**Hand-over after the customer visit: standard-size servo**

The customer is a radio-control brand that sells to hobbyists and has its products made under contract. It needs a standard-size digital servo motor for model cars, aircraft and small robots. Buyers drop it into existing models, so the fit can't move. Volume is 50,000 a year.

**Performance at 6 V**
- Working load: 2.5 kg on a 20 mm horn, or 0.49 N m. Stall torque: 1.52 N m.
- 300 degrees a second unloaded, over 280 degrees of travel.
- Blocked linkages are common. No tooth may break at stall, and the horn must not be able to run round past its travel.
- Free play at the horn: 2 degrees at most.

**Supply and command**
- 4 to 8.4 V, 2 A at most per servo.
- Pulses of 500 to 2,500 microseconds.
- The plug must fit three 0.64 mm square pins at 2.54 mm pitch.

**Fit**
- Panel cut-out 41 x 20.5 mm. Four 4.5 mm mounting holes on 49.5 x 10 mm, open to the ends for the brand's rubber mounts.
- Output on the long centreline, 10.1 mm from the middle of the hole pattern. Horns have the 25-tooth, 5.9 mm spline and an M3 centre screw.
- Room: 60 mm along the panel, 20 mm above it, 30 mm below it. Under the panel, 10 mm is free beyond the end nearest the output for the lead.
- Mass: 70 g at most.

**Use**
- −15 to 70 °C, in dry weather. The brand makes no waterproof claim.

**Price**
- The aim is 8 euros ex works, packed in bulk. The brand sells against cheap servos and won't pay for features that the buyer can't feel.

**Our side**
- We make small geared drives. The finest gear cutter in the shop is module 0.3, and we can't grind or lap bores under 3 mm.

The designer's answer:

The panel and the horn fix most of the outside. What remains is to get 1.52 N m out of a box that passes a 41 x 20.5 mm hole, on 2 A. A 20 mm horn at stall pulls with 1.52 / 0.020 = 76 N, so the output shaft carries a real side load as well as torque.

**Motor and ratio**

A brushless motor with a magnetic angle sensor would last longer, but it needs a three-phase bridge and a dearer sensor, and the buyer can't feel either. The 8 euro aim settles it: a brushed motor and a potentiometer.

The largest round can that leaves walls in a 20.1 mm case is about 16.5 mm. I choose one 17 mm long, with 2.6 ohm, 9.0 mN m at 2.31 A and 13,600 rpm. With 0.2 ohm of bridge, shunt and lead it would stall at 6 / 2.8 = 2.14 A, so the controller chops it at 2 A, where it gives 7.8 mN m. For 300 degrees a second, or 50 rpm, with 5.5% of the speed kept for drag, the ratio must be about 257. A 12,900 rpm winding would stall within 2 A unchopped, but at this ratio it gives 301 degrees a second running free, and drag would take the horn below 300. The train then has to pass 1.52 / (257 x 0.0078) = 76% of the torque. Four greased spur meshes at 94% each pass 78%. On that estimate it is enough, but only just, and only with a cool winding.

Three meshes would lose less, but they would have to average 6.4 to 1. At that ratio the last pair, at the module 0.5 that its load calls for, would be 11:70, with a wheel 35 mm across. So there are four: 9:51, 11:49, 10:35 and 11:32. The first two are module 0.3, the finest we can cut, then 0.4 and 0.5.

**Folding the train over the motor**

Laid out in a row, the centres add up to 9 + 9 + 9 + 11 = 38 mm before any wheel radius, and the case is 40.3 mm long. I fold the train onto two pins instead. The middle pin stands 11 mm from the output and carries gears 1 and 3. The outer pin stands 9 mm further on and carries gear 2.

That puts the outer pin directly above the motor shaft, so it can't run down to the deck. A moulded tower bridges the motor pinion and holds the pin, and gear 2 is a hat that turns over the tower. The first wheel reaches the motor pinion through a window in the tower's foot. It goes in 0.8 mm off its axis, slides under the tower into mesh, and is then fixed by the middle pin.

With the motor upright, the stack is board, motor, deck, gears and roof. It comes to 38.9 mm, with the spline above.

**Teeth and pins at stall**

Moulded plastic gears are out at these loads, so the question is brass or steel. I take a tooth form factor of 0.3 and a brass yield of 310 MPa.
- Output wheel: 1.52 N m at 8 mm radius is 190 N, and 190 / (4.9 x 0.5 x 0.3) = 259 MPa. Brass holds one stall.
- Third wheel: 0.56 N m at 7 mm is 80 N, and 80 / (1.8 x 0.4 x 0.3) = 370 MPa. Brass would yield.

So the third wheel is case-hardened 16MnCr5, as are the three pinions on the pins. The other wheels and the motor pinion stay in free-cutting brass, which needs no hardening and suits the price.

All are turned from bar and hobbed. The pinions run on 2 mm hardened pins. We can't grind so small a bore, so it is reamed to 2.03 mm before hardening, which leaves room for the wheel's press to close it a little. Only outside spigots and the third wheel's 4.5 mm bore are ground.

The output mesh pushes with about 202 N along the line of action. Spread over its 4.9 mm face, between bushes 11.2 mm apart, that bends the middle pin to about 560 MPa, and the third wheel's mesh adds to it. Hardened bearing steel, which yields above 1,500 MPa, takes this. The pin's upper end bears with about 175 N, so it sits in a 4 mm brass bush. On 1.7 mm of length that is 26 MPa on the plastic, where the bare pin would give twice as much.

**Holding the output**

A lower bearing inside the output wheel would save depth. It would stand only 6.4 mm below the upper one and take the whole mesh load plus 52 N from the horn: 254 N, against a static rating of about 225 N for a 4 x 9 x 4 bearing. I put that bearing in the deck instead, 14.75 mm from a 6 x 10 x 2.5 bearing in the top cover, with the wheel between them. At stall, in the worst direction, the lower takes 110 N and the upper about 213 N, against roughly 218 N. The 1.56 N m that the motor may give passes that, so the upper bearing and the boss under the horn still have to grow.

The output gear is one brass piece: spline, journals, wheel, stop lug and a 4 mm tail with a flat. The potentiometer's hollow rotor slides on the tail, so it reads the horn's own angle and takes no axial load.

For the hard stop, a pin on top of the wheel, near its rim, would hit the third wheel, which runs 0.6 mm above it, before 280 degrees were done. The lug therefore hangs underneath and meets a moulded block after 293 degrees, 6.5 beyond each end. At stall it presses with 251 N on 2.4 x 1.8 mm, or 58 MPa.

**Case, board and lead**

A machined aluminium case would carry heat better. The plastic case weighs about 13 g, and aluminium has twice the density, which would bring 61 g to 74 g and over the limit. So there are three mouldings in PA6-GF30. Whether they grip the pressed bearings as they creep at 70 °C isn't shown, and has to be worked out. They part at the underside of the tabs and low down at the board, and their moulds open straight, without slides.

Four 2 x 32 mm screws run up from the bottom and form their own thread in the top cover, so no inserts are needed. Six small crush ribs on the middle case's upper lip take up the play and centre the top cover, because it carries the other ends of the pins and shaft.

The board is 1 mm FR4 on ledges in the bottom cover, soldered straight to the motor's tags. Its controller is to chop the current at 2 A whatever the supply, and to drop to rated torque after 2 s of stall. Three wires rise in a slack loop to the potentiometer. The three-wire lead leaves through a rubber grommet in the end wall. No cable crosses a moving joint.

**Assembly**

Bushes, bearings and outer pin are pressed in first. The motor goes in from below. Gear 1, middle pin, gear 2, output gear and gear 3 follow from above, then grease and the top cover. With the case turned over come potentiometer, board, grommet, bottom cover and screws. A film label goes on the side last. For service the same four screws open it, though the board has to be unsoldered to release the motor.

**Check against the brief**

- Stall torque 1.52 N m: to be tested. 7.8 mN m x 257 x 0.78 gives 1.56 N m greased; a dry train would miss. With the winding at 70 °C its copper has a fifth more resistance, so 6 / (3.1 + 0.2) = 1.8 A gives about 1.4 N m: missed. That needs a motor with less resistance for the same torque per ampere.
- Working load 0.49 N m: to be tested for heat. The winding loses about 0.63² x 2.6 = 1 W.
- Speed: to be tested. 13,600 / 257 x 6 = 318 degrees a second with the motor running free. The drag of four greased meshes may take 5.5% of that, or about 0.4 mN m at the motor, before the horn falls below 300. Stiff grease at −15 °C is the hardest case.
- Travel 280 degrees: met, with stops 293 degrees apart. Whether the plastic block stands 58 MPa at 70 °C, or a blow at full speed, is to be tested.
- Teeth at stall: the most heavily loaded roots hold one stall by the sums above, to be tested. Fatigue of the brass roots is still to be worked out. The brass flanks of the second and output wheels will bed in under repeated stalls; if that takes the free play past 2 degrees, they must be steel.
- Free play: 0.05 mm per mesh comes to about 0.55 degrees at the horn. Bearing play, the gears' play on their pins and moulded centres add to it; the worst sum is to be worked out, then tested.
- Supply: from 5.6 V up to 8.4 V the limit rests on the controller's chopping at 2 A, which is to be tested, as is running at 4 V. The chopping has to hold between 1.95 and 2 A, as less would miss the stall torque. The chopped current can give about 1.56 N m, which takes the upper bearing to about 219 N, just past its static rating, until a larger one is drawn.
- Pulses: the controller's program is still to be written and tested.
- Plug, spline, horn screw and mounting holes: met, with 0.64 mm sockets at 2.54 mm, 25 teeth on 5.9 mm, M3, and open 4.5 mm holes on 49.5 x 10 mm, the output 10.1 mm from their middle.
- Cut-out: the body fits, with 40.3 x 20.2 mm over the label. With the grommet it is 44.1 mm long and has to tip in lead end first, which is to be tested on the thickest panel.
- Room: met, with 54 of 60 mm along the panel, 16.5 of 20 above and 26.7 of 30 below. The grommet stands out 3.8 mm of the 10.
- Mass: met at 61 g of the 70.
- −15 to 70 °C: to be tested, above all stall heat at 70 °C.
- Dry use: met. Lapped seams and the grommet are the only seals.
- Price: not costed; it has to be, at 50,000 a year, before release. The brushed motor, potentiometer, brass wheels, slide-free case moulds and thread-forming screws serve it.

There are three more weak spots. Driven onto a stop at stall torque, the lower bearing sees about 230 N, just over its rating, and more if the lug strikes at speed. The controller is to keep commands inside the travel, but a stronger lower bearing is needed all the same. The outer pin may come out up to 0.03 mm loose in its tower; the cover's bush keeps it in. And there is no holding brake: the horn holds only while the motor is powered.

design.py (build123d, millimetres) builds the pieces and their assembly, and ends with product, the parts list, where each made piece names the folder of its shop programs. Its other words: bodies: what moves as one, the first standing still; joins: how the copies of a body hold; joints: a tree, each at 0 in the pose drawn; couples: gears, screws, belts and cables; cables: drawn only; order: each copy with the way it comes from, and how far; show: about six seconds of the product at work; yearly: how many are made in a year; spec: the ratings, loads, sizes and flows of such a product; drives: what moves each axis; tools: tool points with their payload; tolerances: datums, sizes and fits that matter, by piece. Part 1 of 2:

FILE: design.py
"""Standard-size digital servo, 15 kg cm at 6 V: three-part moulded case, four metal spur meshes, potentiometer feedback."""

import math

from build123d import *


# Case, outside
CASE_L, CASE_W, CASE_H, CORNER_R = 40.3, 20.1, 38.9, 1.3
LOWER_SEAM, UPPER_SEAM = 6.3, 26.7
BEVEL_W, BEVEL_H = 0.9, 1.8
SHOULDER_Z, STEP_Z, STEP_INSET = 35.3, 35.7, 0.6
HOOD_W, HOOD_Z, HOOD_END, DRUM_R, ARC_R = 17.4, 37.8, 14.0, 9.8, 6.3
HOOD_BLEND_R, SOFT_R = 4.0, 0.15
PAD_START, PAD_Z, TONGUE_R = 1.7, 38.3, 2.9
RECESS_RIM, RECESS_DEPTH = 0.8, 0.2
DIMPLE_X, DIMPLE_D, PIP_D = 5.4, 2.0, 1.0
BOSS_D, BOSS_Z, CROWN_D, SHAFT_HOLE_D = 13.1, 38.5, 11.2, 6.3
TAB_SPAN, TAB_W, TAB_T, TAB_R = 54.0, 19.6, 2.5, 1.2
MOUNT_X, MOUNT_Y, MOUNT_D, MOUNT_SLOT = 49.5, 10.0, 4.5, 2.7  # standard servo mounting pattern
RIB_W, RIB_ROOT, RIB_TIP = 1.5, 1.8, 0.9
LABEL_L, LABEL_H, LABEL_R, LABEL_T, LABEL_Z = 37.6, 18.4, 0.2, 0.1, 17.1
DRAFT, DEEP_DRAFT, SHUT_DRAFT = 1.0, 0.6, 3.0

# Case, inside
WALL, MID_WALL, DECK_T = 1.2, 1.35, 1.4
SKIRT, LAP_H, LAP_PLAY, SEAM_GAP = 0.6, 0.8, 0.05, 0.05
CRUSH_R, CRUSH_FOOT, CRUSH_TIP = 0.6, 0.09, 0.04  # ribs on the upper lip take up its play and centre the top cover
DECK_Z, MOTOR_Z = 23.9, 21.6
SCREW_X, SCREW_Y, SCREW_D, SCREW_L, SCREW_HOLE, PILOT_D = 17.7, 7.6, 2.0, 32, 2.2, 1.6
TIP_ROOM = 0.6  # under the point of a tapping screw
COLUMN_R, HEAD_ROOM_R = 2.0, 2.3
POCKET_R, PARTITION_T, PARTITION_X = 8.55, 1.0, 4.5
TOWER_R, TOWER_Z, TOWER_NOSE, CHAMBER_Z = 3.7, 30.5, 1.9, 25.8
WINDOW_NEAR, WINDOW_FAR, SLIDE_IN = 0.95, 2.3, 0.8
HOUSING_WALL, FLOOR_HOLE_D = 1.4, 4.8
STOP_NEAR, STOP_FAR, STOP_Z, STOP_RIB_Y = 4.85, 7.3, 27.6, 2.5
LEDGE_XS, LEDGE_W, LEDGE_REACH = (-13.0, 13.0), 1.0, 1.4
LEAD_IN, INSIDE_R = 0.3, 0.25

# Axes
OUTPUT_X = -10.1
MIDDLE_X = OUTPUT_X + 11.0
MOTOR_X = MIDDLE_X + 9.0  # the outer pin stands over the motor
TRAVEL = 280
STOP_TRAVEL = 293  # between the hard stops

# Gears as (module, teeth, profile shift)
MOTOR_PINION, WHEEL_1 = (0.3, 9, 0.3), (0.3, 51, -0.3)
PINION_1, WHEEL_2 = (0.3, 11, 0.4), (0.3, 49, -0.4)
PINION_2, WHEEL_3 = (0.4, 10, 0.4), (0.4, 35, -0.4)
PINION_3, OUTPUT_WHEEL = (0.5, 11, 0.44), (0.5, 32, 0.1)  # the shifts spread the centres from 10.75 to 11
PRESSURE_ANGLE, BACKLASH = 20, 0.025
# Wheels that overlap stand 0.5 or more apart, which leaves 0.2 at the worst ends of their floats
WHEEL_1_Z, WHEEL_1_T, PINION_1_T, SEAT_1_D = 24.3, 1.0, 2.4, 2.7
WHEEL_2_Z, WHEEL_2_T, PINION_2_T, SEAT_2_D = 25.8, 1.5, 2.5, 3.2
WHEEL_3_Z, WHEEL_3_T, PINION_3_T, SEAT_3_D = 33.3, 1.8, 5.5, 4.5
HAT_D, HAT_BORE, HAT_H, HAT_WEB = 10.0, 8.0, 6.9, 2.0
THRUST, FLOAT, PRESS = 0.1, 0.1, 0.03  # a pinion's end stands proud of its wheel; gap at each end of a gear; largest interference
MOTOR_PINION_Z, MOTOR_PINION_T, MOTOR_PINION_BORE = 23.2, 2.2, 1.45
PIN_D, MIDDLE_PIN_L, OUTER_PIN_L = 2.0, 14.5, 9.8
GEAR_BORE = 2.03  # reamed H7, with room for the wheel's press to close it; it runs greased on its pin
BUSH_D, BUSH_L, BUSH_CHAMFER, BUSH_BOSS_D = 4.0, 1.7, 0.15, 6.2  # reamed H7 to the pin's size: a push fit, 0 to 0.01 loose
KNURL_BITE, SEAT_PRESS, PIN_PRESS = 0.04, 0.05, 0.02  # in plastic: bushes, bearings, outer pin
JOURNAL_PLAY = 0.01  # the output gear slides in its bearings
EDGE = 0.1

# Output gear
SPLINE_TEETH, SPLINE_D, SPLINE_ROOT_D, SPLINE_LAND, SPLINE_ANGLE = 25, 5.9, 5.4, 0.1, 90  # standard 25T servo spline, a V serration
SPLINE_TOP, SPLINE_L, SPLINE_CHAMFER = 43.2, 4.5, 0.4
CHIP_GROOVE_D, CHIP_GROOVE_W = 5.3, 0.6  # the broach runs out into it, under the boss
HORN_SCREW_D, HORN_THREAD_L, HORN_DRILL_D, HORN_DRILL_L, HORN_SINK_D = 3.0, 6.0, 2.5, 7.5, 3.6  # M3 horn screw
OUTPUT_Z, OUTPUT_T, COLLAR_D, OUTPUT_FLOAT = 27.8, 4.9, 6.9, 0.2
UPPER_BEARING, LOWER_BEARING = (6.0, 10.0, 2.5), (4.0, 9.0, 4.0)  # MR106 and 684ZZ: bore, outside, width
UPPER_BEARING_Z, RING_T, RELIEF = 35.4, 0.6, 0.2
LUG_R, LUG_W, LUG_H, LUG_ROOT_R, HUB_D, NECK_D = 7.25, 2.4, 2.0, 2.6, 5.6, 5.2  # stop lug under the wheel
TAIL_Z, FLAT_L, ACROSS_FLAT = 14.5, 4.4, 3.5  # standard 4 mm D shaft for the potentiometer

# Motor, potentiometer and board
MOTOR_D, MOTOR_L, MOTOR_SHAFT_D, MOTOR_PILOT_D, MOTOR_PILOT_H = 16.5, 17.0, 1.5, 5.0, 1.2
ROTOR_D, ROTOR_L = 11.5, 10.0
MOTOR_SCREW_Y, MOTOR_SCREW_D, MOTOR_SCREW_L, MOTOR_SCREW_HOLE = 5.5, 1.6, 4, 1.8
TAG_Y, TAG_W, TAG_T, TAG_L, TAG_HOLE = 6.0, 1.2, 0.3, 2.5, 1.4
POT_Z, POT_L, POT_W, POT_H, POT_EAR_T = 14.8, 11.0, 8.8, 3.4, 0.8
POT_HUB_D, POT_DISC_D, POT_DISC_T, POT_FLOAT = 5.4, 7.2, 1.0, 0.1
POT_BORE_PLAY, LEAF_W, LEAF_PRESS = 0.04, 1.0, 0.03  # a moulded leaf spring keeps the rotor on the shaft's flat, and lets it slide
POT_SCREW_Y, POT_SCREW_L, POT_PIN_Y, POT_PIN_PITCH, POT_PIN_L = 6.5, 7, 3.3, 2.5, 2.0
BOARD_Z, BOARD_T, BOARD_W, BOARD_START, BOARD_END, BOARD_NOTCH = 2.9, 1.0, 16.6, -17.2, 18.2, 2.5
LEAD_PAD_X, LEAD_PAD_PITCH, LEAD_HOLE = -15.0, 2.0, 0.9
POT_PAD_Y, POT_PAD_PITCH, POT_HOLE, LOOP_Y = 6.9, 1.8, 0.7, -4.5

# Grommet, lead and plug
LEAD_Z, WIRE_D, SENSOR_WIRE_D = 4.95, 1.3, 0.8
FLANGE_W, FLANGE_H, FLANGE_T = 8.0, 5.2, 1.1
NOSE_W, NOSE_H, NOSE_L, NOSE_TAPER = 6.4, 3.8, 2.7, 9
NOTCH_W, NOTCH_H, KEEPER_W, KEEPER_H, KEEPER_T = 5.6, 2.7, 7.4, 4.4, 0.9
NECK_SQUEEZE = 0.3  # the case closes the grommet's neck onto the lead
PLUG_L, PLUG_W, PLUG_T, PLUG_PITCH, PLUG_STEP, PLUG_NOSE = 14.0, 7.9, 2.6, 2.54, 9.2, 0.3  # JR servo plug for 0.64 square pins
CONTACT_W, CONTACT_L = 1.7, 11.0
PLUG_AT, PLUG_HEADING, PLUG_TILT, PLUG_ROLL = (-35.2, -66.4, 2.2), 169, 31, 7
# The slack of the lead lies in a coil: x, y and radius at the crown of each turn
COIL = [(-36.0, -26.0, 6.2), (-34.6, -24.6, 6.2), (-31.4, -31.0, 6.2), (-29.8, -38.8, 6.0), (-29.8, -45.5, 5.6),
        (-29.9, -51.5, 5.5), (-29.7, -57.0, 5.5), (-29.6, -62.5, 5.4), (-29.6, -69.5, 5.4)]
# From the grommet to the coil it makes half a twist: its middle, and the way from the orange wire to the brown one
TWIST = [((-26.8, -2.2, 3.7), (0.0, 0.6, 0.8)), ((-30.2, -6.8, 3.2), (0.8, -0.3, 0.5)), ((-32.8, -13.0, 1.8), (0.9, -0.4, 0.1)), ((-35.6, -20.0, 0.8), (0.85, -0.5, 0))]

ON_PLANE = (Align.CENTER, Align.CENTER, Align.MIN)
CORNERS = [(sx * SCREW_X, sy * SCREW_Y) for sx in (-1, 1) for sy in (-1, 1)]
DECK_UNDER = DECK_Z - DECK_T
LOWER_BEARING_Z = DECK_Z - LOWER_BEARING[2]
FLOOR_Z = LOWER_BEARING_Z - RELIEF
COLLAR_TOP = UPPER_BEARING_Z - OUTPUT_FLOAT
UPPER_JOURNAL_D, LOWER_JOURNAL_D = UPPER_BEARING[0] - JOURNAL_PLAY, LOWER_BEARING[0] - JOURNAL_PLAY
FLAT_X = ACROSS_FLAT - LOWER_JOURNAL_D / 2
LEAD_SLOT = (3 * WIRE_D, WIRE_D)
LOWER_BUSH_Z = WHEEL_1_Z - THRUST - FLOAT - BUSH_L
UPPER_BUSH_Z = WHEEL_3_Z + WHEEL_3_T + THRUST + FLOAT
OUTER_PIN_Z = UPPER_BUSH_Z + BUSH_L - FLOAT - OUTER_PIN_L


def level(z):
    return Plane.XY.offset(z)


def lean(height, angle=DEEP_DRAFT):
    return height * math.tan(math.radians(angle))


def tip_d(gear):
    module, teeth, shift = gear
    return module * (teeth + 2 + 2 * shift)


def root_d(gear):
    return tip_d(gear) - 4.5 * gear[0]


def tooth_outline(gear):
    """Involute spur gear with round roots and a tooth on +X."""
    module, teeth, shift = gear
    alpha, pitch = math.radians(PRESSURE_ANGLE), 2 * math.pi / teeth
    base, root, tip = module * teeth / 2 * math.cos(alpha), root_d(gear) / 2, tip_d(gear) / 2
    half_tooth = (math.pi / 2 + 2 * shift * math.tan(alpha) - BACKLASH / module) / teeth + math.tan(alpha) - alpha

    def polar(radius, angle):
        return radius * math.cos(angle), radius * math.sin(angle)

    def flank(radius, side, centre):
        roll = math.acos(min(base / radius, 1))
        return polar(radius, centre + side * (half_tooth - math.tan(roll) + roll))

    foot = root + 0.3 * module
    start = max(base, foot)
    radii = [start + (tip - start) * (k / 4) ** 1.5 for k in range(5)]
    with BuildSketch() as outline:
        with BuildLine():
            for centre in (k * pitch for k in range(teeth)):
                for side in (-1, 1):
                    Spline([flank(r, side, centre) for r in radii])
                    if foot < base:
                        Line(flank(foot, side, centre), flank(base, side, centre))
                ThreePointArc(flank(tip, -1, centre), polar(tip, centre), flank(tip, 1, centre))
                ThreePointArc(flank(foot, 1, centre), polar(root, centre + pitch / 2), flank(foot, -1, centre + pitch))
        make_face()
    return outline.sketch


def drafted(sketch, start, end, angle=DRAFT, radius=0.0):
    """The sketch at height start, carried up or down to height end, with its sides leaning in by the draft and its far edges rounded."""
    pull = Plane((0, 0, start), z_dir=(0, 0, end - start))
    solids = []
    for face in sketch.faces():
        with BuildPart() as prism:
            extrude(level(start) * face, abs(end - start), dir=pull.z_dir)
            draft(prism.faces().filter_by(Plane.XY, reverse=True), pull, angle)
            if radius:
                fillet(prism.edges().group_by(Axis(pull.origin, pull.z_dir))[-1], radius)
        solids.append(prism.part)
    return solids


def case_outline(inset=0.0):
    with BuildSketch() as outline:
        RectangleRounded(CASE_L - 2 * inset, CASE_W - 2 * inset, max(CORNER_R - inset, 0.4))
    return outline.sketch


def corner_patches(reach, radius=None):
    """Four patches that run from reach inside each case screw out past the corner."""
    with BuildSketch() as patches:
        with Locations([(x + math.copysign(2, x), y + math.copysign(2, y)) for x, y in CORNERS]):
            RectangleRounded(2 * reach + 4, 2 * reach + 4, radius or reach)
    return patches.sketch


def room_outline(wall, column_r=COLUMN_R):
    """The inside of a case part, with a screw column in each corner."""
    with BuildSketch() as outline:
        Rectangle(CASE_L - 2 * wall, CASE_W - 2 * wall)
        add(corner_patches(column_r), mode=Mode.SUBTRACT)
        fillet(outline.vertices().filter_by(lambda v: abs(v.X) > CASE_L / 2 - wall - 0.01 or abs(v.Y) > CASE_W / 2 - wall - 0.01), 0.4)
    return outline.sketch


def hood_outline(inset=0.0):
    """The raised roof over the gears: a drum round the output, a box, and an arc round the outer pin."""
    with BuildSketch() as outline:
        with Locations((OUTPUT_X, 0)):
            Circle(DRUM_R - inset)
            Rectangle(HOOD_END - OUTPUT_X - inset, HOOD_W - 2 * inset, align=(Align.MIN, Align.CENTER))
        with Locations((MOTOR_X, 0)):
            Circle(ARC_R - inset)
        fillet(outline.vertices().filter_by(lambda v: OUTPUT_X < v.X < MIDDLE_X and abs(abs(v.Y) - HOOD_W / 2 + inset) < 0.01), HOOD_BLEND_R + inset)
    return outline.sketch


def make_top_cover():
    seat_z, roof_z = UPPER_SEAM + LAP_H, HOOD_Z - WALL
    bearing_top = UPPER_BEARING_Z + UPPER_BEARING[2]
    seat_r = (UPPER_BEARING[1] - SEAT_PRESS) / 2
    pad_w, pad_end = HOOD_W - 2 * lean(HOOD_Z - SHOULDER_Z, DRAFT), HOOD_END - lean(HOOD_Z - SHOULDER_Z, DRAFT)
    with BuildPart() as cover:
        # mounting tabs with open holes and sloping ribs
        tab_top, rib_end = UPPER_SEAM + TAB_T, TAB_SPAN / 2 - EDGE
        with BuildSketch(mode=Mode.PRIVATE) as tabs:
            RectangleRounded(TAB_SPAN, TAB_W, TAB_R)
            with GridLocations(MOUNT_X, MOUNT_Y, 2, 2):
                Circle(MOUNT_D / 2, mode=Mode.SUBTRACT)
            with GridLocations(TAB_SPAN, MOUNT_Y, 2, 2):
                Rectangle(MOUNT_D, MOUNT_SLOT, mode=Mode.SUBTRACT)
        add(drafted(tabs.sketch, UPPER_SEAM, tab_top, radius=SOFT_R))
        with BuildSketch(Plane.XZ):
            Polygon((-rib_end, tab_top - SOFT_R), (rib_end, tab_top - SOFT_R), (rib_end - EDGE, tab_top + RIB_TIP), (CASE_L / 2 - WALL / 2, tab_top + RIB_ROOT),
                    (WALL / 2 - CASE_L / 2, tab_top + RIB_ROOT), (EDGE - rib_end, tab_top + RIB_TIP), align=None)
        extrude(amount=RIB_W / 2, both=True)
        # walls, inset step and gear hood
        add(drafted(case_outline(), UPPER_SEAM, SHOULDER_Z, DEEP_DRAFT))
        fillet(cover.edges().group_by(Axis.Z)[-1], SOFT_R)
        add(drafted(case_outline(STEP_INSET), SHOULDER_Z, STEP_Z, SHUT_DRAFT))
        add(drafted(hood_outline(), SHOULDER_Z, HOOD_Z, radius=SOFT_R))
        # pad with its tongue, label recess and gate dimple
        with BuildSketch(mode=Mode.PRIVATE) as pad:
            with Locations((PAD_START, 0)):
                Rectangle(HOOD_END - PAD_START, HOOD_W, align=(Align.MIN, Align.CENTER))
            with Locations((MIDDLE_X, 0)):
                Circle(TONGUE_R)
        add(drafted(pad.sketch, SHOULDER_Z, PAD_Z))
        with BuildSketch(level(PAD_Z)):
            with Locations(((PAD_START + pad_end) / 2, 0)):
                RectangleRounded(pad_end - PAD_START - 2 * RECESS_RIM, pad_w - 2 * RECESS_RIM, 0.4)
        extrude(amount=-RECESS_DEPTH, mode=Mode.SUBTRACT)
        with Locations((DIMPLE_X, 0, PAD_Z - 2 * RECESS_DEPTH)):
            Cone(DIMPLE_D / 2 - RECESS_DEPTH, DIMPLE_D / 2, RECESS_DEPTH, align=ON_PLANE, mode=Mode.SUBTRACT)
            Cone(PIP_D / 2, PIP_D / 2 - EDGE, 2 * RECESS_DEPTH, align=ON_PLANE)
        # stepped boss round the spline
        for diameter, foot, top in ((BOSS_D, HOOD_Z, BOSS_Z), (CROWN_D, BOSS_Z, CASE_H)):
            with Locations((OUTPUT_X, 0, foot)):
                Cone(diameter / 2, diameter / 2 - lean(top - foot, SHUT_DRAFT), top - foot, align=ON_PLANE)
            fillet(cover.edges().group_by(Axis.Z)[-1], SOFT_R)
        # gear room and the rebate for the middle case's lip
        extrude(level(UPPER_SEAM) * case_outline(SKIRT), LAP_H, mode=Mode.SUBTRACT)
        add(drafted(room_outline(WALL, COLUMN_R - EDGE), seat_z, STEP_Z - WALL, DEEP_DRAFT, INSIDE_R), mode=Mode.SUBTRACT)
        add(drafted(hood_outline(WALL), STEP_Z - WALL - INSIDE_R, roof_z, radius=INSIDE_R), mode=Mode.SUBTRACT)
        # bearing housing and pin bosses, tied by a rib
        with BuildSketch(mode=Mode.PRIVATE) as bosses:
            with Locations((OUTPUT_X, 0)):
                Circle(UPPER_BEARING[1] / 2 + WALL)
                Rectangle(MOTOR_X - OUTPUT_X, WALL, align=(Align.MIN, Align.CENTER))
            with Locations((MIDDLE_X, 0), (MOTOR_X, 0)):
                Circle(BUSH_BOSS_D / 2)
        add(drafted(bosses.sketch, roof_z, UPPER_BEARING_Z))
        with Locations((OUTPUT_X, 0, UPPER_BEARING_Z)):
            Cylinder(seat_r, bearing_top - UPPER_BEARING_Z, align=ON_PLANE, mode=Mode.SUBTRACT)
            Cylinder(UPPER_BEARING[1] / 2 - RING_T, bearing_top + EDGE - UPPER_BEARING_Z, align=ON_PLANE, mode=Mode.SUBTRACT)
            Cylinder(SHAFT_HOLE_D / 2, CASE_H, align=ON_PLANE, mode=Mode.SUBTRACT)
            Cone(seat_r + LEAD_IN, seat_r, LEAD_IN, align=ON_PLANE, mode=Mode.SUBTRACT)
        with Locations((MIDDLE_X, 0, UPPER_BUSH_Z), (MOTOR_X, 0, UPPER_BUSH_Z)):
            Cylinder(BUSH_D / 2, BUSH_L, align=ON_PLANE, mode=Mode.SUBTRACT)
        with Locations((MIDDLE_X, 0, UPPER_BEARING_Z), (MOTOR_X, 0, UPPER_BEARING_Z)):
            Cone(BUSH_D / 2 + LEAD_IN / 2, BUSH_D / 2, LEAD_IN, align=ON_PLANE, mode=Mode.SUBTRACT)
        # pilot holes for the case screws
        with Locations([(x, y, seat_z) for x, y in CORNERS]):
            Cylinder(PILOT_D / 2, BEVEL_H + SCREW_L + TIP_ROOM - seat_z, align=ON_PLANE, mode=Mode.SUBTRACT)
            Cone(SCREW_HOLE / 2, PILOT_D / 2, LEAD_IN, align=ON_PLANE, mode=Mode.SUBTRACT)
    return cover.part


def pinion_chamber():
    """The room for the motor's pilot and pinion under the tower, with the window through which gear 1 reaches in"""
    slope = lean(CHAMBER_Z - MOTOR_Z, SHUT_DRAFT)
    with BuildPart() as chamber:
        with Locations((MOTOR_X, 0, MOTOR_Z)):
            Cylinder(MOTOR_PILOT_D / 2 + LAP_PLAY / 2, MOTOR_PILOT_H + EDGE, align=ON_PLANE)
            Cone(MOTOR_PILOT_D / 2, MOTOR_PILOT_D / 2 - slope, CHAMBER_Z - MOTOR_Z, align=ON_PLANE)
        with BuildSketch(mode=Mode.PRIVATE) as window:
            with Locations((MOTOR_X - WINDOW_FAR, 0)):
                Rectangle(WINDOW_FAR - WINDOW_NEAR + slope, 2 * TOWER_R + 2 * slope, align=(Align.MIN, Align.CENTER))
        add(drafted(window.sketch, MOTOR_Z, CHAMBER_Z, SHUT_DRAFT))
    return chamber.part


def stop_outline():
    """A block across the stop lug's path, its ends flat to the lug's flanks, tied to the end wall by two ribs"""
    reach = Vector(2 * STOP_FAR, 0).rotate(Axis.Z, STOP_TRAVEL / 2)
    with BuildSketch() as outline:
        with Locations((OUTPUT_X, 0)):
            Circle(STOP_FAR)
            Circle(STOP_NEAR, mode=Mode.SUBTRACT)
            Polygon((0, 0), (reach.X, reach.Y), (reach.X, -reach.Y), align=None, mode=Mode.INTERSECT)
        with Locations((OUTPUT_X, 0)), PolarLocations(STOP_FAR, 2, STOP_TRAVEL / 2, 360 - STOP_TRAVEL, endpoint=True):
            Rectangle(2 * STOP_FAR, LUG_W, mode=Mode.SUBTRACT)
        with Locations([(MID_WALL - CASE_L / 2, side * (STOP_RIB_Y - WALL / 2)) for side in (-1, 1)]):
            Rectangle(OUTPUT_X - STOP_FAR + CASE_L / 2 - MID_WALL + WALL / 2, WALL, align=(Align.MIN, Align.CENTER))
    return outline.sketch


def make_middle_case():
    foot, top = LOWER_SEAM - LAP_H, UPPER_SEAM + LAP_H
    seat_r, pin_r = (LOWER_BEARING[1] - SEAT_PRESS) / 2, (PIN_D - PIN_PRESS) / 2
    crush_x, crush_y = (size / 2 - SKIRT - LAP_PLAY - CRUSH_R for size in (CASE_L, CASE_W))
    with BuildPart() as case:
        # walls, with a lip for each cover
        add(drafted(case_outline(), LOWER_SEAM, UPPER_SEAM - SEAM_GAP, DEEP_DRAFT))
        extrude(level(foot) * case_outline(SKIRT + LAP_PLAY), top - foot)
        chamfer(case.edges().group_by(Axis.Z)[0] + case.edges().group_by(Axis.Z)[-1], 0.15)
        # crush ribs on the upper lip
        with Locations((0, 0, UPPER_SEAM - SEAM_GAP)):
            with Locations((-crush_x, 0), (crush_x, 0), *[(x, side * crush_y) for x in (OUTPUT_X, MOTOR_X) for side in (-1, 1)]):
                Cone(CRUSH_R + CRUSH_FOOT, CRUSH_R + CRUSH_TIP, LAP_H - 2 * EDGE, align=ON_PLANE)
        # gear deck, sunk inside the upper lip
        add(drafted(room_outline(MID_WALL + lean(top - foot)), top, DECK_Z, radius=INSIDE_R), mode=Mode.SUBTRACT)
        # motor pocket and electronics room, parted by a curved wall
        with BuildSketch(mode=Mode.PRIVATE) as partition:
            with Locations((MOTOR_X, 0)):
                Circle(POCKET_R + PARTITION_T)
            with Locations((PARTITION_X, 0)):
                Rectangle(PARTITION_T, CASE_W, align=(Align.MAX, Align.CENTER))
                Rectangle(CASE_L, CASE_L, align=(Align.MIN, Align.CENTER), mode=Mode.SUBTRACT)
            with Locations((MOTOR_X, 0)):
                Circle(POCKET_R, mode=Mode.SUBTRACT)
        with BuildSketch(mode=Mode.PRIVATE) as rooms:
            add(room_outline(MID_WALL, COLUMN_R + EDGE))
            add(partition.sketch, mode=Mode.SUBTRACT)
        add(drafted(rooms.sketch, foot, DECK_UNDER, DEEP_DRAFT, INSIDE_R), mode=Mode.SUBTRACT)
        # under the deck: motor seat, floor of the middle pin's bush, bearing housing, potentiometer bosses
        with BuildSketch(mode=Mode.PRIVATE) as seats:
            with Locations((MOTOR_X, 0)):
                SlotCenterToCenter(2 * MOTOR_SCREW_Y, 2 * COLUMN_R, rotation=90)
                Circle(TOWER_R)
            with Locations((MIDDLE_X, 0)):
                Circle(BUSH_BOSS_D / 2)
        add(drafted(seats.sketch, DECK_UNDER, MOTOR_Z))
        with Locations((OUTPUT_X, 0, FLOOR_Z - WALL)):
            Cone(seat_r + HOUSING_WALL, seat_r + HOUSING_WALL + lean(DECK_UNDER - FLOOR_Z + WALL, DRAFT), DECK_UNDER - FLOOR_Z + WALL, align=ON_PLANE)
        with BuildSketch(mode=Mode.PRIVATE) as pot_bosses:
            with Locations([(OUTPUT_X, side * (POT_SCREW_Y + 0.5)) for side in (-1, 1)]):
                RectangleRounded(2 * COLUMN_R, 2 * COLUMN_R + 1, COLUMN_R - 0.5)
        add(drafted(pot_bosses.sketch, DECK_UNDER, POT_Z))
        # on the deck: stop block, boss for the middle pin, tower for the outer pin
        add(drafted(stop_outline(), DECK_Z, STOP_Z, DEEP_DRAFT))
        with Locations((MIDDLE_X, 0, DECK_Z)):
            Cylinder(BUSH_BOSS_D / 2, LOWER_BUSH_Z + BUSH_L - EDGE - DECK_Z, align=ON_PLANE)
        with BuildSketch(mode=Mode.PRIVATE) as tower:
            with Locations((MOTOR_X, 0)):
                Circle(TOWER_R)
            with Locations((MOTOR_X - TOWER_NOSE, 0)):
                Rectangle(TOWER_R, 2 * TOWER_R, align=(Align.MAX, Align.CENTER), mode=Mode.SUBTRACT)
        add(drafted(tower.sketch, DECK_Z, TOWER_Z, DEEP_DRAFT))
        # seats and holes
        add(pinion_chamber(), mode=Mode.SUBTRACT)
        with Locations((MOTOR_X, 0, TOWER_Z)):
            CounterSinkHole(pin_r, pin_r + LEAD_IN / 2, TOWER_Z - OUTER_PIN_Z, 60)
        with Locations((MIDDLE_X, 0, LOWER_BUSH_Z)):
            Cylinder(BUSH_D / 2, BUSH_L, align=ON_PLANE, mode=Mode.SUBTRACT)
        with Locations((MIDDLE_X, 0, LOWER_BUSH_Z + BUSH_L - EDGE - LEAD_IN)):
            Cone(BUSH_D / 2, BUSH_D / 2 + LEAD_IN / 2, LEAD_IN, align=ON_PLANE, mode=Mode.SUBTRACT)
        with Locations((OUTPUT_X, 0, LOWER_BEARING_Z)):
            Cylinder(seat_r, LOWER_BEARING[2], align=ON_PLANE, mode=Mode.SUBTRACT)
            Cylinder(LOWER_BEARING[1] / 2 - RING_T, 2 * RELIEF, mode=Mode.SUBTRACT)
            Cylinder(FLOOR_HOLE_D / 2, 2 * (RELIEF + WALL), mode=Mode.SUBTRACT)
        with Locations((OUTPUT_X, 0, DECK_Z - LEAD_IN)):
            Cone(seat_r, seat_r + LEAD_IN, LEAD_IN, align=ON_PLANE, mode=Mode.SUBTRACT)
        with Locations([(MOTOR_X, side * MOTOR_SCREW_Y, MOTOR_Z) for side in (-1, 1)]):
            Cylinder(MOTOR_SCREW_HOLE / 2, DECK_Z - MOTOR_Z, align=ON_PLANE, mode=Mode.SUBTRACT)
        with Locations([(OUTPUT_X, side * POT_SCREW_Y, POT_Z) for side in (-1, 1)]):
            Cylinder(PILOT_D / 2, POT_SCREW_L - POT_EAR_T + TIP_ROOM, align=ON_PLANE, mode=Mode.SUBTRACT)
            Cone(SCREW_HOLE / 2, PILOT_D / 2, LEAD_IN, align=ON_PLANE, mode=Mode.SUBTRACT)
        with Locations([(x, y, foot) for x, y in CORNERS]):
            Cone(SCREW_HOLE / 2 + lean(top - foot), SCREW_HOLE / 2, top - foot, align=ON_PLANE, mode=Mode.SUBTRACT)
        # the lower lip gives way to the grommet
        with Locations((-CASE_L / 2, 0, foot)):
            Box(2 * MID_WALL + 1, NOTCH_W, LAP_H, align=ON_PLANE, mode=Mode.SUBTRACT)
    return case.part


def make_bottom_cover():
    rim, seat_z, head_roof = LOWER_SEAM - SEAM_GAP, LOWER_SEAM - LAP_H, BEVEL_H + 1.0
    with BuildPart() as cover:
        add(drafted(case_outline(), rim, 0))
        bottom = cover.faces().sort_by(Axis.Z)[0]
        chamfer(bottom.edges(), BEVEL_W, BEVEL_H - EDGE, reference=bottom)
        # the corners are cut away for the screw heads
        add(drafted(corner_patches(HEAD_ROOM_R), 0, BEVEL_H), mode=Mode.SUBTRACT)
        # rebate, board room and ledges
        extrude(level(seat_z) * case_outline(SKIRT), LAP_H, mode=Mode.SUBTRACT)
        add(drafted(room_outline(MID_WALL), seat_z, head_roof), mode=Mode.SUBTRACT)
        add(drafted(room_outline(MID_WALL + 0.2, HEAD_ROOM_R + 0.8), head_roof, WALL, radius=INSIDE_R), mode=Mode.SUBTRACT)
        with BuildSketch(mode=Mode.PRIVATE) as ledges:
            with Locations([(x, side * (CASE_W / 2 - WALL - LEDGE_REACH / 2)) for x in LEDGE_XS for side in (-1, 1)]):
                Rectangle(LEDGE_W, LEDGE_REACH)
        add(drafted(ledges.sketch, WALL, BOARD_Z))
        with Locations(CORNERS):
            Cone(SCREW_HOLE / 2, SCREW_HOLE / 2 + lean(rim), rim, align=ON_PLANE, mode=Mode.SUBTRACT)
        # notch for the grommet's neck
        with Locations((-CASE_L / 2, 0, LEAD_Z - NOTCH_H / 2)):
            Box(2 * MID_WALL + 1, NOTCH_W, LOWER_SEAM, align=ON_PLANE, mode=Mode.SUBTRACT)
    return cover.part


def make_label():
    with BuildPart() as label:
        with BuildSketch():
            RectangleRounded(LABEL_L, LABEL_H, LABEL_R)
        extrude(amount=LABEL_T)
    return label.part


def make_grommet():
    """Along z, which points out of the case; z = 0 is the outside of the wall."""
    with BuildPart() as grommet:
        with BuildSketch():
            RectangleRounded(FLANGE_W, FLANGE_H, 0.5)
        extrude(amount=FLANGE_T)
        with BuildSketch(level(FLANGE_T)):
            RectangleRounded(NOSE_W, NOSE_H, 0.9)
        extrude(amount=NOSE_L, taper=NOSE_TAPER)
        # neck and inner flange
        with BuildSketch():
            RectangleRounded(NOTCH_W + NECK_SQUEEZE, NOTCH_H + NECK_SQUEEZE, 0.3)
        extrude(amount=-MID_WALL - EDGE)
        with BuildSketch(level(-MID_WALL - EDGE)):
            RectangleRounded(KEEPER_W, KEEPER_H, 0.5)
        extrude(amount=-KEEPER_T)
        with BuildSketch():
            SlotOverall(*LEAD_SLOT)
        extrude(amount=FLANGE_W, both=True, mode=Mode.SUBTRACT)
    return grommet.part


def spline_grooves(count=SPLINE_TEETH):
    """The V grooves of the spline, from the one on +X onward."""
    root, depth = SPLINE_ROOT_D / 2, (SPLINE_D - SPLINE_ROOT_D) / 2 + LAP_PLAY
    mouth = SPLINE_LAND / 2 + lean(depth, SPLINE_ANGLE / 2)
    with BuildSketch() as grooves:
        with PolarLocations(root, count, angular_range=360 * count / SPLINE_TEETH):
            Polygon((0, -SPLINE_LAND / 2), (depth, -mouth), (depth, mouth), (0, SPLINE_LAND / 2), align=None)
    return grooves.sketch


def lug_outline():
    """The hub under the output wheel, with the stop lug toward +X"""
    with BuildSketch() as outline:
        Rectangle(2 * LUG_R, LUG_W, align=(Align.MIN, Align.CENTER))
        Circle(LUG_R, mode=Mode.INTERSECT)
        Circle(HUB_D / 2)
        fillet(outline.vertices().filter_by(lambda v: 0 < v.X < HUB_D / 2), LUG_ROOT_R)
    return outline.sketch


def make_output_gear():
    """z = 0 is the underside of the wheel."""
    height, collar_z, neck_z, tail_z = (z - OUTPUT_Z for z in (SPLINE_TOP, COLLAR_TOP, DECK_Z, TAIL_Z))
    spline_r, upper_r, lower_r = SPLINE_D / 2, UPPER_JOURNAL_D / 2, LOWER_JOURNAL_D / 2
    spline_z = height - SPLINE_L
    groove_z = spline_z - CHIP_GROOVE_W
    with BuildPart() as gear:
        # lower journal, neck, collar, upper journal, chip groove and spline
        with BuildSketch(Plane.XZ):
            Polygon((0, tail_z), (lower_r, tail_z), (lower_r, neck_z), (NECK_D / 2, neck_z), (NECK_D / 2, 0), (COLLAR_D / 2, 0), (COLLAR_D / 2, collar_z),
                    (upper_r, collar_z), (upper_r, groove_z - LEAD_IN), (spline_r, groove_z), (CHIP_GROOVE_D / 2, groove_z), (CHIP_GROOVE_D / 2, spline_z),
                    (spline_r, spline_z), (spline_r, height - SPLINE_CHAMFER), (spline_r - SPLINE_CHAMFER, height), (0, height), align=None)
        revolve(axis=Axis.Z)
        extrude(level(spline_z) * spline_grooves(), SPLINE_L, mode=Mode.SUBTRACT)
        # wheel and stop lug
        extrude(tooth_outline(OUTPUT_WHEEL), OUTPUT_T)
        extrude(lug_outline(), -LUG_H)
        # flat for the potentiometer, led in all round
        with Locations((FLAT_X, 0, tail_z)):
            Box(NECK_D, NECK_D, FLAT_L, align=(Align.MIN, Align.CENTER, Align.MIN), mode=Mode.SUBTRACT)
        chamfer(gear.edges().group_by(Axis.Z)[0], LEAD_IN)
        # tapped hole for the horn screw
        with Locations((0, 0, height)):
            CounterSinkHole(HORN_SCREW_D / 2, HORN_SINK_D / 2, HORN_THREAD_L, 90)
            Hole(HORN_DRILL_D / 2, HORN_DRILL_L)
    return gear.part


def plain_wheel(gear, thickness, seat_d):
    """A wheel whose bore is led in at z = thickness, where its pinion seats"""
    with BuildPart() as wheel:
        extrude(tooth_outline(gear), thickness)
        with Locations((0, 0, thickness)):
            CounterSinkHole(seat_d / 2, seat_d / 2 + EDGE, thickness, 90)
    return wheel.part


def make_first_wheel():
    return plain_wheel(WHEEL_1, WHEEL_1_T, SEAT_1_D)


def make_second_wheel():
    """Hat-shaped, to cover the tower of the outer pin"""
    with BuildPart() as wheel:
        Cylinder(HAT_D / 2, HAT_H, align=ON_PLANE)
        chamfer(wheel.edges().sort_by(Axis.Z)[-1], LEAD_IN)
        extrude(tooth_outline(WHEEL_2), WHEEL_2_T)
        Cylinder(HAT_BORE / 2, HAT_H - HAT_WEB, align=ON_PLANE, mode=Mode.SUBTRACT)
        with Locations((0, 0, HAT_H)):
            CounterSinkHole(SEAT_2_D / 2, SEAT_2_D / 2 + EDGE, HAT_H, 90)
    return wheel.part


def make_third_wheel():
    return plain_wheel(WHEEL_3, WHEEL_3_T, SEAT_3_D)


def steel_pinion(gear, face, seat_d, seat_l):
    """Teeth above z = 0; below it the spigot that is pressed into the wheel"""
    with BuildPart() as pinion:
        with Locations((0, 0, -seat_l - THRUST)):
            Cylinder((seat_d + PRESS) / 2, seat_l + THRUST, align=ON_PLANE)
        chamfer(pinion.edges().sort_by(Axis.Z)[0], EDGE)
        extrude(tooth_outline(gear), face)
        Hole(GEAR_BORE / 2)
    return pinion.part


def make_first_pinion():
    return steel_pinion(PINION_1, PINION_1_T, SEAT_1_D, WHEEL_1_T)


def make_second_pinion():
    return steel_pinion(PINION_2, PINION_2_T, SEAT_2_D, HAT_WEB)


def make_third_pinion():
    return steel_pinion(PINION_3, PINION_3_T, SEAT_3_D, WHEEL_3_T)


def make_motor_pinion():
    with BuildPart() as pinion:
        extrude(tooth_outline(MOTOR_PINION), MOTOR_PINION_T)
        Hole(MOTOR_PINION_BORE / 2)
    return pinion.part


def make_pin_bush():
    with BuildPart() as bush:  # the knurl outside is drawn as a plain round
        Cylinder((BUSH_D + KNURL_BITE) / 2, BUSH_L, align=ON_PLANE)
        Hole(PIN_D / 2)
        chamfer(bush.edges().filter_by(GeomType.CIRCLE), BUSH_CHAMFER)
    return bush.part


def board_outline():
    with BuildSketch() as outline:
        with Locations((BOARD_START, 0)):
            Rectangle(BOARD_END - BOARD_START, BOARD_W, align=(Align.MIN, Align.CENTER))
        add(corner_patches(BOARD_NOTCH, COLUMN_R), mode=Mode.SUBTRACT)
    return outline.sketch


def make_control_board():
    with BuildPart() as board:
        extrude(board_outline(), BOARD_T)
        with Locations([(MOTOR_X, side * TAG_Y) for side in (-1, 1)]):
            Hole(TAG_HOLE / 2)
        with Locations([(LEAD_PAD_X, k * LEAD_PAD_PITCH) for k in (-1, 0, 1)]):
            Hole(LEAD_HOLE / 2)
        with Locations([(OUTPUT_X + k * POT_PAD_PITCH, POT_PAD_Y) for k in (-1, 0, 1)]):
            Hole(POT_HOLE / 2)
    return board.part


# Bought parts


def make_motor_stator():
    """Can, magnets and brush cap; z = 0 is the mounting face"""
    with BuildPart() as motor:
        with Locations((0, 0, -MOTOR_L)):
            Cylinder(MOTOR_D / 2, MOTOR_L, align=ON_PLANE)
        fillet(motor.edges().sort_by(Axis.Z)[-1], 0.6)
        with Locations((0, 0, -MOTOR_L - 0.4)):
            Cylinder(MOTOR_PILOT_D / 2, MOTOR_L + 0.4 + MOTOR_PILOT_H, align=ON_PLANE)
        chamfer(motor.edges().sort_by(Axis.Z)[-1], LEAD_IN)
        with Locations([(0, side * TAG_Y, -MOTOR_L - TAG_L) for side in (-1, 1)]):
            Box(TAG_W, TAG_T, TAG_L, align=ON_PLANE)
        with Locations((0, 0, -MOTOR_L / 2)):
            Cylinder(ROTOR_D / 2 + 0.25, ROTOR_L + 1, mode=Mode.SUBTRACT)
        with Locations((0, 0, 0.5 - MOTOR_L)):
            Cylinder(MOTOR_SHAFT_D / 2 + 0.02, MOTOR_L + MOTOR_PILOT_H, align=ON_PLANE, mode=Mode.SUBTRACT)
        with Locations([(0, side * MOTOR_SCREW_Y) for side in (-1, 1)]):
            Hole(MOTOR_SCREW_D / 2, 2.4)
    return motor.part


def make_motor_rotor():
    with BuildPart() as rotor:  # the knurl under the pinion is drawn plain, at its crests
        with Locations((0, 0, 0.6 - MOTOR_L)):
            Cylinder(MOTOR_SHAFT_D / 2, MOTOR_L - 0.6 + MOTOR_PINION_Z + MOTOR_PINION_T - MOTOR_Z, align=ON_PLANE)
        chamfer(rotor.edges().sort_by(Axis.Z)[-1], 0.2)
        with Locations((0, 0, -MOTOR_L / 2)):
            Cylinder(ROTOR_D / 2, ROTOR_L)
    return rotor.part


def make_potentiometer():
    """z = 0 is the face of its ears that seats on the bosses"""
    with BuildPart() as pot:
        with BuildSketch():
            RectangleRounded(POT_L, POT_W, 0.8)
        extrude(amount=POT_H)
        with BuildSketch():
            RectangleRounded(POT_L, POT_W, 0.8)
            SlotCenterToCenter(2 * POT_SCREW_Y, 3.7, rotation=90)
            with Locations((0, POT_SCREW_Y), (0, -POT_SCREW_Y)):
                Circle(SCREW_HOLE / 2, mode=Mode.SUBTRACT)
        extrude(amount=-POT_EAR_T)
        with Locations([(k * POT_PIN_PITCH, POT_PIN_Y, -POT_EAR_T - POT_PIN_L) for k in (-1, 0, 1)]):
            Box(0.9, 0.3, POT_PIN_L, align=ON_PLANE)
        with Locations((0, 0, (POT_H - POT_EAR_T) / 2)):
            Cylinder((POT_HUB_D + POT_FLOAT) / 2, POT_H + POT_EAR_T, mode=Mode.SUBTRACT)
            Cylinder(POT_DISC_D / 2 + POT_FLOAT, POT_DISC_T + 2 * POT_FLOAT, mode=Mode.SUBTRACT)
    return pot.part


def make_potentiometer_shaft():
    """The hollow rotor, with a D bore that fits one way only"""
    bore_r, leaf_x = (LOWER_JOURNAL_D + POT_BORE_PLAY) / 2, LEAF_PRESS - LOWER_JOURNAL_D / 2
    with BuildPart() as shaft:
        with Locations((0, 0, (POT_H - POT_EAR_T) / 2)):
            Cylinder(POT_HUB_D / 2, POT_H + POT_EAR_T)
            Cylinder(POT_DISC_D / 2, POT_DISC_T)
        with BuildSketch(level(-POT_EAR_T)):
            Circle(bore_r)
            with Locations((FLAT_X, 0)):
                Rectangle(POT_HUB_D, POT_HUB_D, align=(Align.MIN, Align.CENTER), mode=Mode.SUBTRACT)
        extrude(amount=POT_H + POT_EAR_T, mode=Mode.SUBTRACT)
        chamfer(shaft.faces().sort_by(Axis.Z)[-1].inner_wires()[0].edges(), LEAD_IN)
        with Locations((leaf_x, 0, POT_H / 2)):
            Box(LEAD_IN, LEAF_W, LEAF_W, align=(Align.MAX, Align.CENTER, Align.CENTER))
    return shaft.part


def bearing_ring(bearing, inner):
    """One ring of a ball bearing; balls and cage are drawn as a band on the outer one"""
    bore, outside, width = bearing
    with BuildPart() as ring:
        if inner:
            Cylinder(bore / 2 + RING_T - EDGE, width, align=ON_PLANE)
            Hole(bore / 2)
        else:
            Cylinder(outside / 2, width, align=ON_PLANE)
            Hole(outside / 2 - RING_T + EDGE)
        chamfer(ring.edges().filter_by(GeomType.CIRCLE), EDGE)
        if not inner:
            with Locations((0, 0, width / 2)):
                Cylinder(outside / 2 - EDGE, width - 2 * RELIEF)
                Hole(bore / 2 + RING_T - EDGE + 0.03)
    return ring.part


def make_upper_bearing_inner():
    return bearing_ring(UPPER_BEARING, True)


def make_upper_bearing_outer():
    return bearing_ring(UPPER_BEARING, False)


def make_lower_bearing_inner():
    return bearing_ring(LOWER_BEARING, True)


def make_lower_bearing_outer():
    return bearing_ring(LOWER_BEARING, False)


def gear_pin(length):
    with BuildPart() as pin:
        Cylinder(PIN_D / 2, length, align=ON_PLANE)
        chamfer(pin.edges().filter_by(GeomType.CIRCLE), LEAD_IN)
    return pin.part


def make_middle_pin():
    return gear_pin(MIDDLE_PIN_L)


def make_outer_pin():
    return gear_pin(OUTER_PIN_L)


def pan_screw(diameter, length, head_d, head_h, point):
    with BuildPart() as screw:
        Cylinder(head_d / 2, head_h, align=ON_PLANE)
        fillet(screw.edges().sort_by(Axis.Z)[-1], head_h / 2)
        with Locations((0, 0, point - length)):
            Cylinder(diameter / 2, length - point, align=ON_PLANE)
        with Locations((0, 0, -length)):
            Cone(max(diameter - point, 0.4) / 2, diameter / 2, point, align=ON_PLANE)
        with BuildSketch(level(head_h)):
            Rectangle(head_d * 0.55, head_d * 0.13)
            Rectangle(head_d * 0.13, head_d * 0.55)
        extrude(amount=-head_h * 0.6, mode=Mode.SUBTRACT)
    return screw.part


def make_case_screw():
    return pan_screw(SCREW_D, SCREW_L, 3.8, 1.66, 1.6)


def make_potentiometer_screw():
    return pan_screw(SCREW_D, POT_SCREW_L, 3.8, 1.66, 1.6)


def make_motor_screw():
    return pan_screw(MOTOR_SCREW_D, MOTOR_SCREW_L, 3.2, 1.3, 0.2)


def make_plug_housing():
    """The wires enter at x = 0; the sockets open at the far end."""
    ways = [k * PLUG_PITCH for k in (-1, 0, 1)]
    with BuildPart() as plug:
        Box(PLUG_L, PLUG_W - 2 * EDGE, PLUG_T - 2 * EDGE, align=(Align.MIN, Align.CENTER, Align.CENTER))
        chamfer(plug.edges().filter_by(Axis.X).group_by(Axis.Z)[0], 0.35)  # bevels that key the plug
        chamfer(plug.faces().sort_by(Axis.X)[-1].edges(), PLUG_NOSE)
        Box(PLUG_L - PLUG_STEP, PLUG_W, PLUG_T, align=(Align.MIN, Align.CENTER, Align.CENTER))
        with BuildSketch(Plane.YZ):
            with Locations([(y, 0) for y in ways]):
                Rectangle(CONTACT_W, CONTACT_W)
        extrude(amount=PLUG_L - 0.8, mode=Mode.SUBTRACT)
        with BuildSketch(Plane.YZ.offset(PLUG_L)):
            with Locations([(y, 0) for y in ways]):
                Rectangle(1.5, 1.5)
        extrude(amount=-0.8, taper=20, mode=Mode.SUBTRACT)
        # windows for the contacts' latches
        with Locations([(PLUG_L - 4.5, y, -PLUG_T / 2) for y in ways]):
            Box(3, 1.2, 1.2, mode=Mode.SUBTRACT)
    return plug.part


def make_plug_contact():
    with BuildPart() as contact:  # a box socket with its crimp barrel and latch
        with BuildSketch(Plane.YZ):
            Rectangle(CONTACT_W, CONTACT_W)
        extrude(amount=CONTACT_L)
        with Locations((CONTACT_L - 4.9, 0, -CONTACT_W / 2)):
            Box(0.6, 0.8, 0.6)
        with BuildSketch(Plane.YZ):
            Circle(WIRE_D / 2 + 0.02)
        extrude(amount=3, mode=Mode.SUBTRACT)
        with BuildSketch(Plane.YZ.offset(CONTACT_L)):
            Rectangle(0.64, 0.64)
        extrude(amount=-6, mode=Mode.SUBTRACT)
    return contact.part


def on_axis(x, z, half_pitch_of=None):
    """A place on one of the gear axes; the second pinion, with its even count, is turned by half a tooth to mesh."""
    return Location((x, 0, z), (0, 0, 180 / half_pitch_of[1] if half_pitch_of else 0))


def wire_way(points, first, last):
    """The points of a wire with its heading at each."""
    headings = [first, *(b - a for a, b in zip(points, points[2:])), last]
    return [["frame", [round(v, 2) for v in p], [round(v, 3) for v in Vector(h).normalized()]] for p, h in zip(points, headings)]


def lead_wire(lane):
    """One wire of the flat lead, from its pad through grommet and coil into the plug; lane -1 is signal, 0 plus, 1 minus."""
    beside = lane * WIRE_D
    points = [Vector(LEAD_PAD_X, lane * LEAD_PAD_PITCH, BOARD_Z + BOARD_T + WIRE_D / 2), *(Vector(x - CASE_L / 2, beside, LEAD_Z) for x in (MID_WALL + KEEPER_T, 0, -FLANGE_T - NOSE_L))]
    points += [Vector(middle) + Vector(across).normalized() * beside for middle, across in TWIST]
    for eighth in range(5, 8 * len(COIL) - 12):
        turn, part = divmod(eighth, 8)
        x, y, r = (a + (b - a) * part / 8 for a, b in zip(COIL[turn], COIL[turn + 1]))
        angle = part * math.pi / 4
        points.append(Vector(x + r * math.sin(angle), y - beside, WIRE_D / 2 + r + r * math.cos(angle)))
    plug = Plane(PLUG_PLACE)
    points += [plug.from_local_coords((x, lane * PLUG_PITCH, 0)) for x in (0, PLUG_L - CONTACT_L + 1)]
    way = wire_way(points, (-1, 0, 0), plug.x_dir)
    for k, heading in ((1, [-1, 0, 0]), (2, [-1, 0, 0]), (3, [-1, 0, 0]), (-2, way[-1][2])):
        way[k][2] = heading
    return way


def sensor_wire(lane):
    """From a pad of the board up to a pin of the potentiometer, in a loop long enough to solder with the board out"""
    pad_x, pin_x = OUTPUT_X + lane * POT_PAD_PITCH, OUTPUT_X + lane * POT_PIN_PITCH
    foot, top = BOARD_Z + BOARD_T, POT_Z - POT_EAR_T - POT_PIN_L
    bend, up, out, back = (top - foot) / 4, [0, 0, 1], [0, -1, 0], [0, 1, 0]
    way = [(pad_x, POT_PAD_Y, 0, up), (pad_x, POT_PAD_Y - bend, 1, out), (pad_x, LOOP_Y, 1, out), (pad_x, LOOP_Y - bend, 2, up),
           (pad_x, LOOP_Y, 3, back), (pin_x, POT_PIN_Y - bend, 3, back), (pin_x, POT_PIN_Y, 4, up)]
    return [["frame", [round(v, 2) for v in (x, y, foot + tier * bend)], heading] for x, y, tier, heading in way]

UPSIDE_DOWN = Rotation(180, 0, 0)
PLUG_PLACE = Location(PLUG_AT) * Rotation(0, 0, PLUG_HEADING) * Rotation(0, -PLUG_TILT, 0) * Rotation(PLUG_ROLL, 0, 0)
LABEL_PLACE = Location((0, lean(LABEL_Z - LOWER_SEAM) - CASE_W / 2, LABEL_Z), (90 - DEEP_DRAFT, 0, 0))
GROMMET_PLACE = Location(Plane((-CASE_L / 2, 0, LEAD_Z), x_dir=(0, 1, 0), z_dir=(-1, 0, 0)))

if __name__ == "__main__":
    bush, case_screw, motor_screw, pot_screw, contact = make_pin_bush(), make_case_screw(), make_motor_screw(), make_potentiometer_screw(), make_plug_contact()
    assembly = Compound(children=[
        Location() * make_middle_case(),  # Middle case-1
        Location() * make_top_cover(),  # Top cover-1
        Location() * make_bottom_cover(),  # Bottom cover-1
        LABEL_PLACE * make_label(),  # Label-1
        GROMMET_PLACE * make_grommet(),  # Grommet-1
        *[Location((x, y, BEVEL_H)) * UPSIDE_DOWN * case_screw for x, y in CORNERS],  # Case screw
        on_axis(MIDDLE_X, LOWER_BUSH_Z) * bush,  # Pin bush-1
        on_axis(MIDDLE_X, UPPER_BUSH_Z) * bush,  # Pin bush-2
        on_axis(MOTOR_X, UPPER_BUSH_Z) * bush,  # Pin bush-3
        on_axis(MIDDLE_X, LOWER_BUSH_Z) * make_middle_pin(),  # Middle pin-1
        on_axis(MOTOR_X, OUTER_PIN_Z) * make_outer_pin(),  # Outer pin-1
        on_axis(MOTOR_X, MOTOR_Z) * make_motor_stator(),  # Motor stator-1
        on_axis(MOTOR_X, MOTOR_Z) * make_motor_rotor(),  # Motor rotor-1
        *[Location((MOTOR_X, side * MOTOR_SCREW_Y, DECK_Z)) * motor_screw for side in (-1, 1)],  # Motor screw
        on_axis(MOTOR_X, MOTOR_PINION_Z) * make_motor_pinion(),  # Motor pinion-1
        on_axis(MIDDLE_X, WHEEL_1_Z) * make_first_wheel(),  # First wheel-1
        on_axis(MIDDLE_X, WHEEL_1_Z + WHEEL_1_T) * make_first_pinion(),  # First pinion-1
        on_axis(MOTOR_X, WHEEL_2_Z) * make_second_wheel(),  # Second wheel-1
        on_axis(MOTOR_X, WHEEL_2_Z + HAT_H, PINION_2) * make_second_pinion(),  # Second pinion-1
        on_axis(MIDDLE_X, WHEEL_3_Z + WHEEL_3_T) * UPSIDE_DOWN * make_third_wheel(),  # Third wheel-1
        on_axis(MIDDLE_X, WHEEL_3_Z) * UPSIDE_DOWN * make_third_pinion(),  # Third pinion-1
        on_axis(OUTPUT_X, OUTPUT_Z) * make_output_gear(),  # Output gear-1
        on_axis(OUTPUT_X, UPPER_BEARING_Z) * make_upper_bearing_inner(),  # Upper bearing inner-1
        on_axis(OUTPUT_X, UPPER_BEARING_Z) * make_upper_bearing_outer(),  # Upper bearing outer-1
        on_axis(OUTPUT_X, LOWER_BEARING_Z) * make_lower_bearing_inner(),  # Lower bearing inner-1
        on_axis(OUTPUT_X, LOWER_BEARING_Z) * make_lower_bearing_outer(),  # Lower bearing outer-1
        on_axis(OUTPUT_X, POT_Z) * make_potentiometer(),  # Potentiometer-1
        on_axis(OUTPUT_X, POT_Z) * make_potentiometer_shaft(),  # Potentiometer shaft-1
        *[Location((OUTPUT_X, side * POT_SCREW_Y, POT_Z - POT_EAR_T)) * UPSIDE_DOWN * pot_screw for side in (-1, 1)],  # Potentiometer screw
        Location((0, 0, BOARD_Z)) * make_control_board(),  # Control board-1
        PLUG_PLACE * make_plug_housing(),  # Plug housing-1
        *[PLUG_PLACE * Location((PLUG_L - 0.8 - CONTACT_L, k * PLUG_PITCH, 0)) * contact for k in (-1, 0, 1)],  # Plug contact
    ])

MOTOR_NAME = "brushed DC motor 16.5 x 17, 6 V, 13,600 rpm, 2.6 ohm, 2.31 A and 9.0 mN m at stall, knurled shaft 1.5"
POT_NAME = "hollow-shaft servo potentiometer 5k linear, 320 deg, endless, sprung bore for a 4 mm D shaft"
PLUG_NAME = "JR plug of the servo's power and signal lead, 3-way connector, 2.54 pitch, 6 V 3 A"
BLACK = "#2b2b2d plastic"
SEAT_BAND, BUSH_BAND = [-0.05, 0.05], [-0.08, 0]  # no moulded seat of a bearing or bush comes out loose
PIN_BAND = [-0.02, 0.05]  # the outer pin is 0.04 tight to 0.03 loose; the cover's bush shuts it in
KNURL_BAND = [0, 0.025]  # the shaft's knurl bites in every motor pinion
BORE_BAND = [0, 0.02]  # a steel pinion's bore, gauged after hardening
UP, DOWN = [0, 0, 1], [0, 0, -1]

product = {
    "name": "Standard-size digital servo, 15 kg cm",
    "yearly": 50000,
    "pieces": {
        "Middle case": {"folder": "middle_case", "material": "PA6-GF30", "finish": BLACK},
        "Top cover": {"folder": "top_cover", "material": "PA6-GF30", "finish": BLACK},
        "Bottom cover": {"folder": "bottom_cover", "material": "PA6-GF30", "finish": BLACK},
        "Label": {"folder": "label", "material": "PET", "finish": "#38383b plastic"},
        "Grommet": {"folder": "grommet", "material": "rubber NBR", "finish": "black rubber"},
        "Output gear": {"folder": "output_gear", "material": "brass C360", "finish": "brass"},
        "First wheel": {"folder": "first_wheel", "material": "brass C360", "finish": "brass"},
        "Second wheel": {"folder": "second_wheel", "material": "brass C360", "finish": "brass"},
        "Third wheel": {"folder": "third_wheel", "material": "case-hardening steel 16MnCr5", "finish": "steel"},
        "First pinion": {"folder": "first_pinion", "material": "case-hardening steel 16MnCr5", "finish": "steel"},
        "Second pinion": {"folder": "second_pinion", "material": "case-hardening steel 16MnCr5", "finish": "steel"},
        "Third pinion": {"folder": "third_pinion", "material": "case-hardening steel 16MnCr5", "finish": "steel"},
        "Motor pinion": {"folder": "motor_pinion", "material": "brass C360", "finish": "brass"},
        "Pin bush": {"folder": "pin_bush", "material": "brass C360", "finish": "brass"},
        "Control board": {"folder": "control_board", "material": "FR4", "finish": "green plastic"},
        "Case screw": {"bought": f"TAPPING {SCREW_D:g}x{SCREW_L}"},
        "Potentiometer screw": {"bought": f"TAPPING {SCREW_D:g}x{POT_SCREW_L}"},
        "Motor screw": {"bought": f"ISO7045 M{MOTOR_SCREW_D}x{MOTOR_SCREW_L}"},
        "Middle pin": {"bought": f"hardened ground steel pin {PIN_D:g} h5 x {MIDDLE_PIN_L}", "material": "bearing steel 100Cr6", "finish": "steel", "grams": 0.35},
        "Outer pin": {"bought": f"hardened ground steel pin {PIN_D:g} x {OUTER_PIN_L}, DIN 5402", "material": "bearing steel 100Cr6", "finish": "steel", "grams": 0.24},
        "Upper bearing inner": {"bought": "ball bearing MR106, 6 x 10 x 2.5", "material": "bearing steel 100Cr6", "finish": "steel", "grams": 0.2},
        "Upper bearing outer": {"bought": "ball bearing MR106, 6 x 10 x 2.5", "material": "bearing steel 100Cr6", "finish": "steel", "grams": 0.4},
        "Lower bearing inner": {"bought": "ball bearing 684ZZ, 4 x 9 x 4", "material": "bearing steel 100Cr6", "finish": "steel", "grams": 0.2},
        "Lower bearing outer": {"bought": "ball bearing 684ZZ, 4 x 9 x 4", "material": "bearing steel 100Cr6", "finish": "steel", "grams": 0.8},
        "Motor stator": {"bought": MOTOR_NAME, "material": "steel", "finish": "zinc steel", "grams": 13,
                         "threads": [{"male": False, "d": MOTOR_SCREW_D, "pitch": 0.35, "from": [0, side * MOTOR_SCREW_Y, 0], "to": [0, side * MOTOR_SCREW_Y, -2.4]} for side in (-1, 1)]},
        "Motor rotor": {"bought": MOTOR_NAME, "material": "steel", "finish": "steel", "grams": 6},
        "Potentiometer": {"bought": POT_NAME, "material": "PBT-GF30", "finish": "black plastic", "grams": 0.7},
        "Potentiometer shaft": {"bought": POT_NAME, "material": "acetal (POM)", "finish": "black plastic", "grams": 0.1},
        "Plug housing": {"bought": PLUG_NAME, "material": "PA6", "finish": "black plastic", "grams": 0.25},
        "Plug contact": {"bought": PLUG_NAME, "material": "phosphor bronze", "finish": "gold", "grams": 0.07},
    },
    "bodies": {
        "frame": ["Middle case-1"],
        "output": ["Output gear-1", "Upper bearing inner-1", "Lower bearing inner-1", "Potentiometer shaft-1"],
        "third gear": ["Third wheel-1", "Third pinion-1"],
        "second gear": ["Second wheel-1", "Second pinion-1"],
        "first gear": ["First wheel-1", "First pinion-1"],
        "rotor": ["Motor rotor-1", "Motor pinion-1"],
    },
    "joins": [
        ["Pin bush-1", "Middle case-1", "press"], ["Pin bush-2", "Top cover-1", "press"], ["Pin bush-3", "Top cover-1", "press"],
        ["Motor pinion-1", "Motor rotor-1", "press"],
        ["First pinion-1", "First wheel-1", "press"], ["Second pinion-1", "Second wheel-1", "press"], ["Third pinion-1", "Third wheel-1", "press"],
        ["Outer pin-1", "Middle case-1", "press"], ["Lower bearing outer-1", "Middle case-1", "press"], ["Upper bearing outer-1", "Top cover-1", "press"],
        ["Control board-1", "Motor stator-1", "solder"],
        ["Label-1", "Middle case-1", "glue"],
    ],
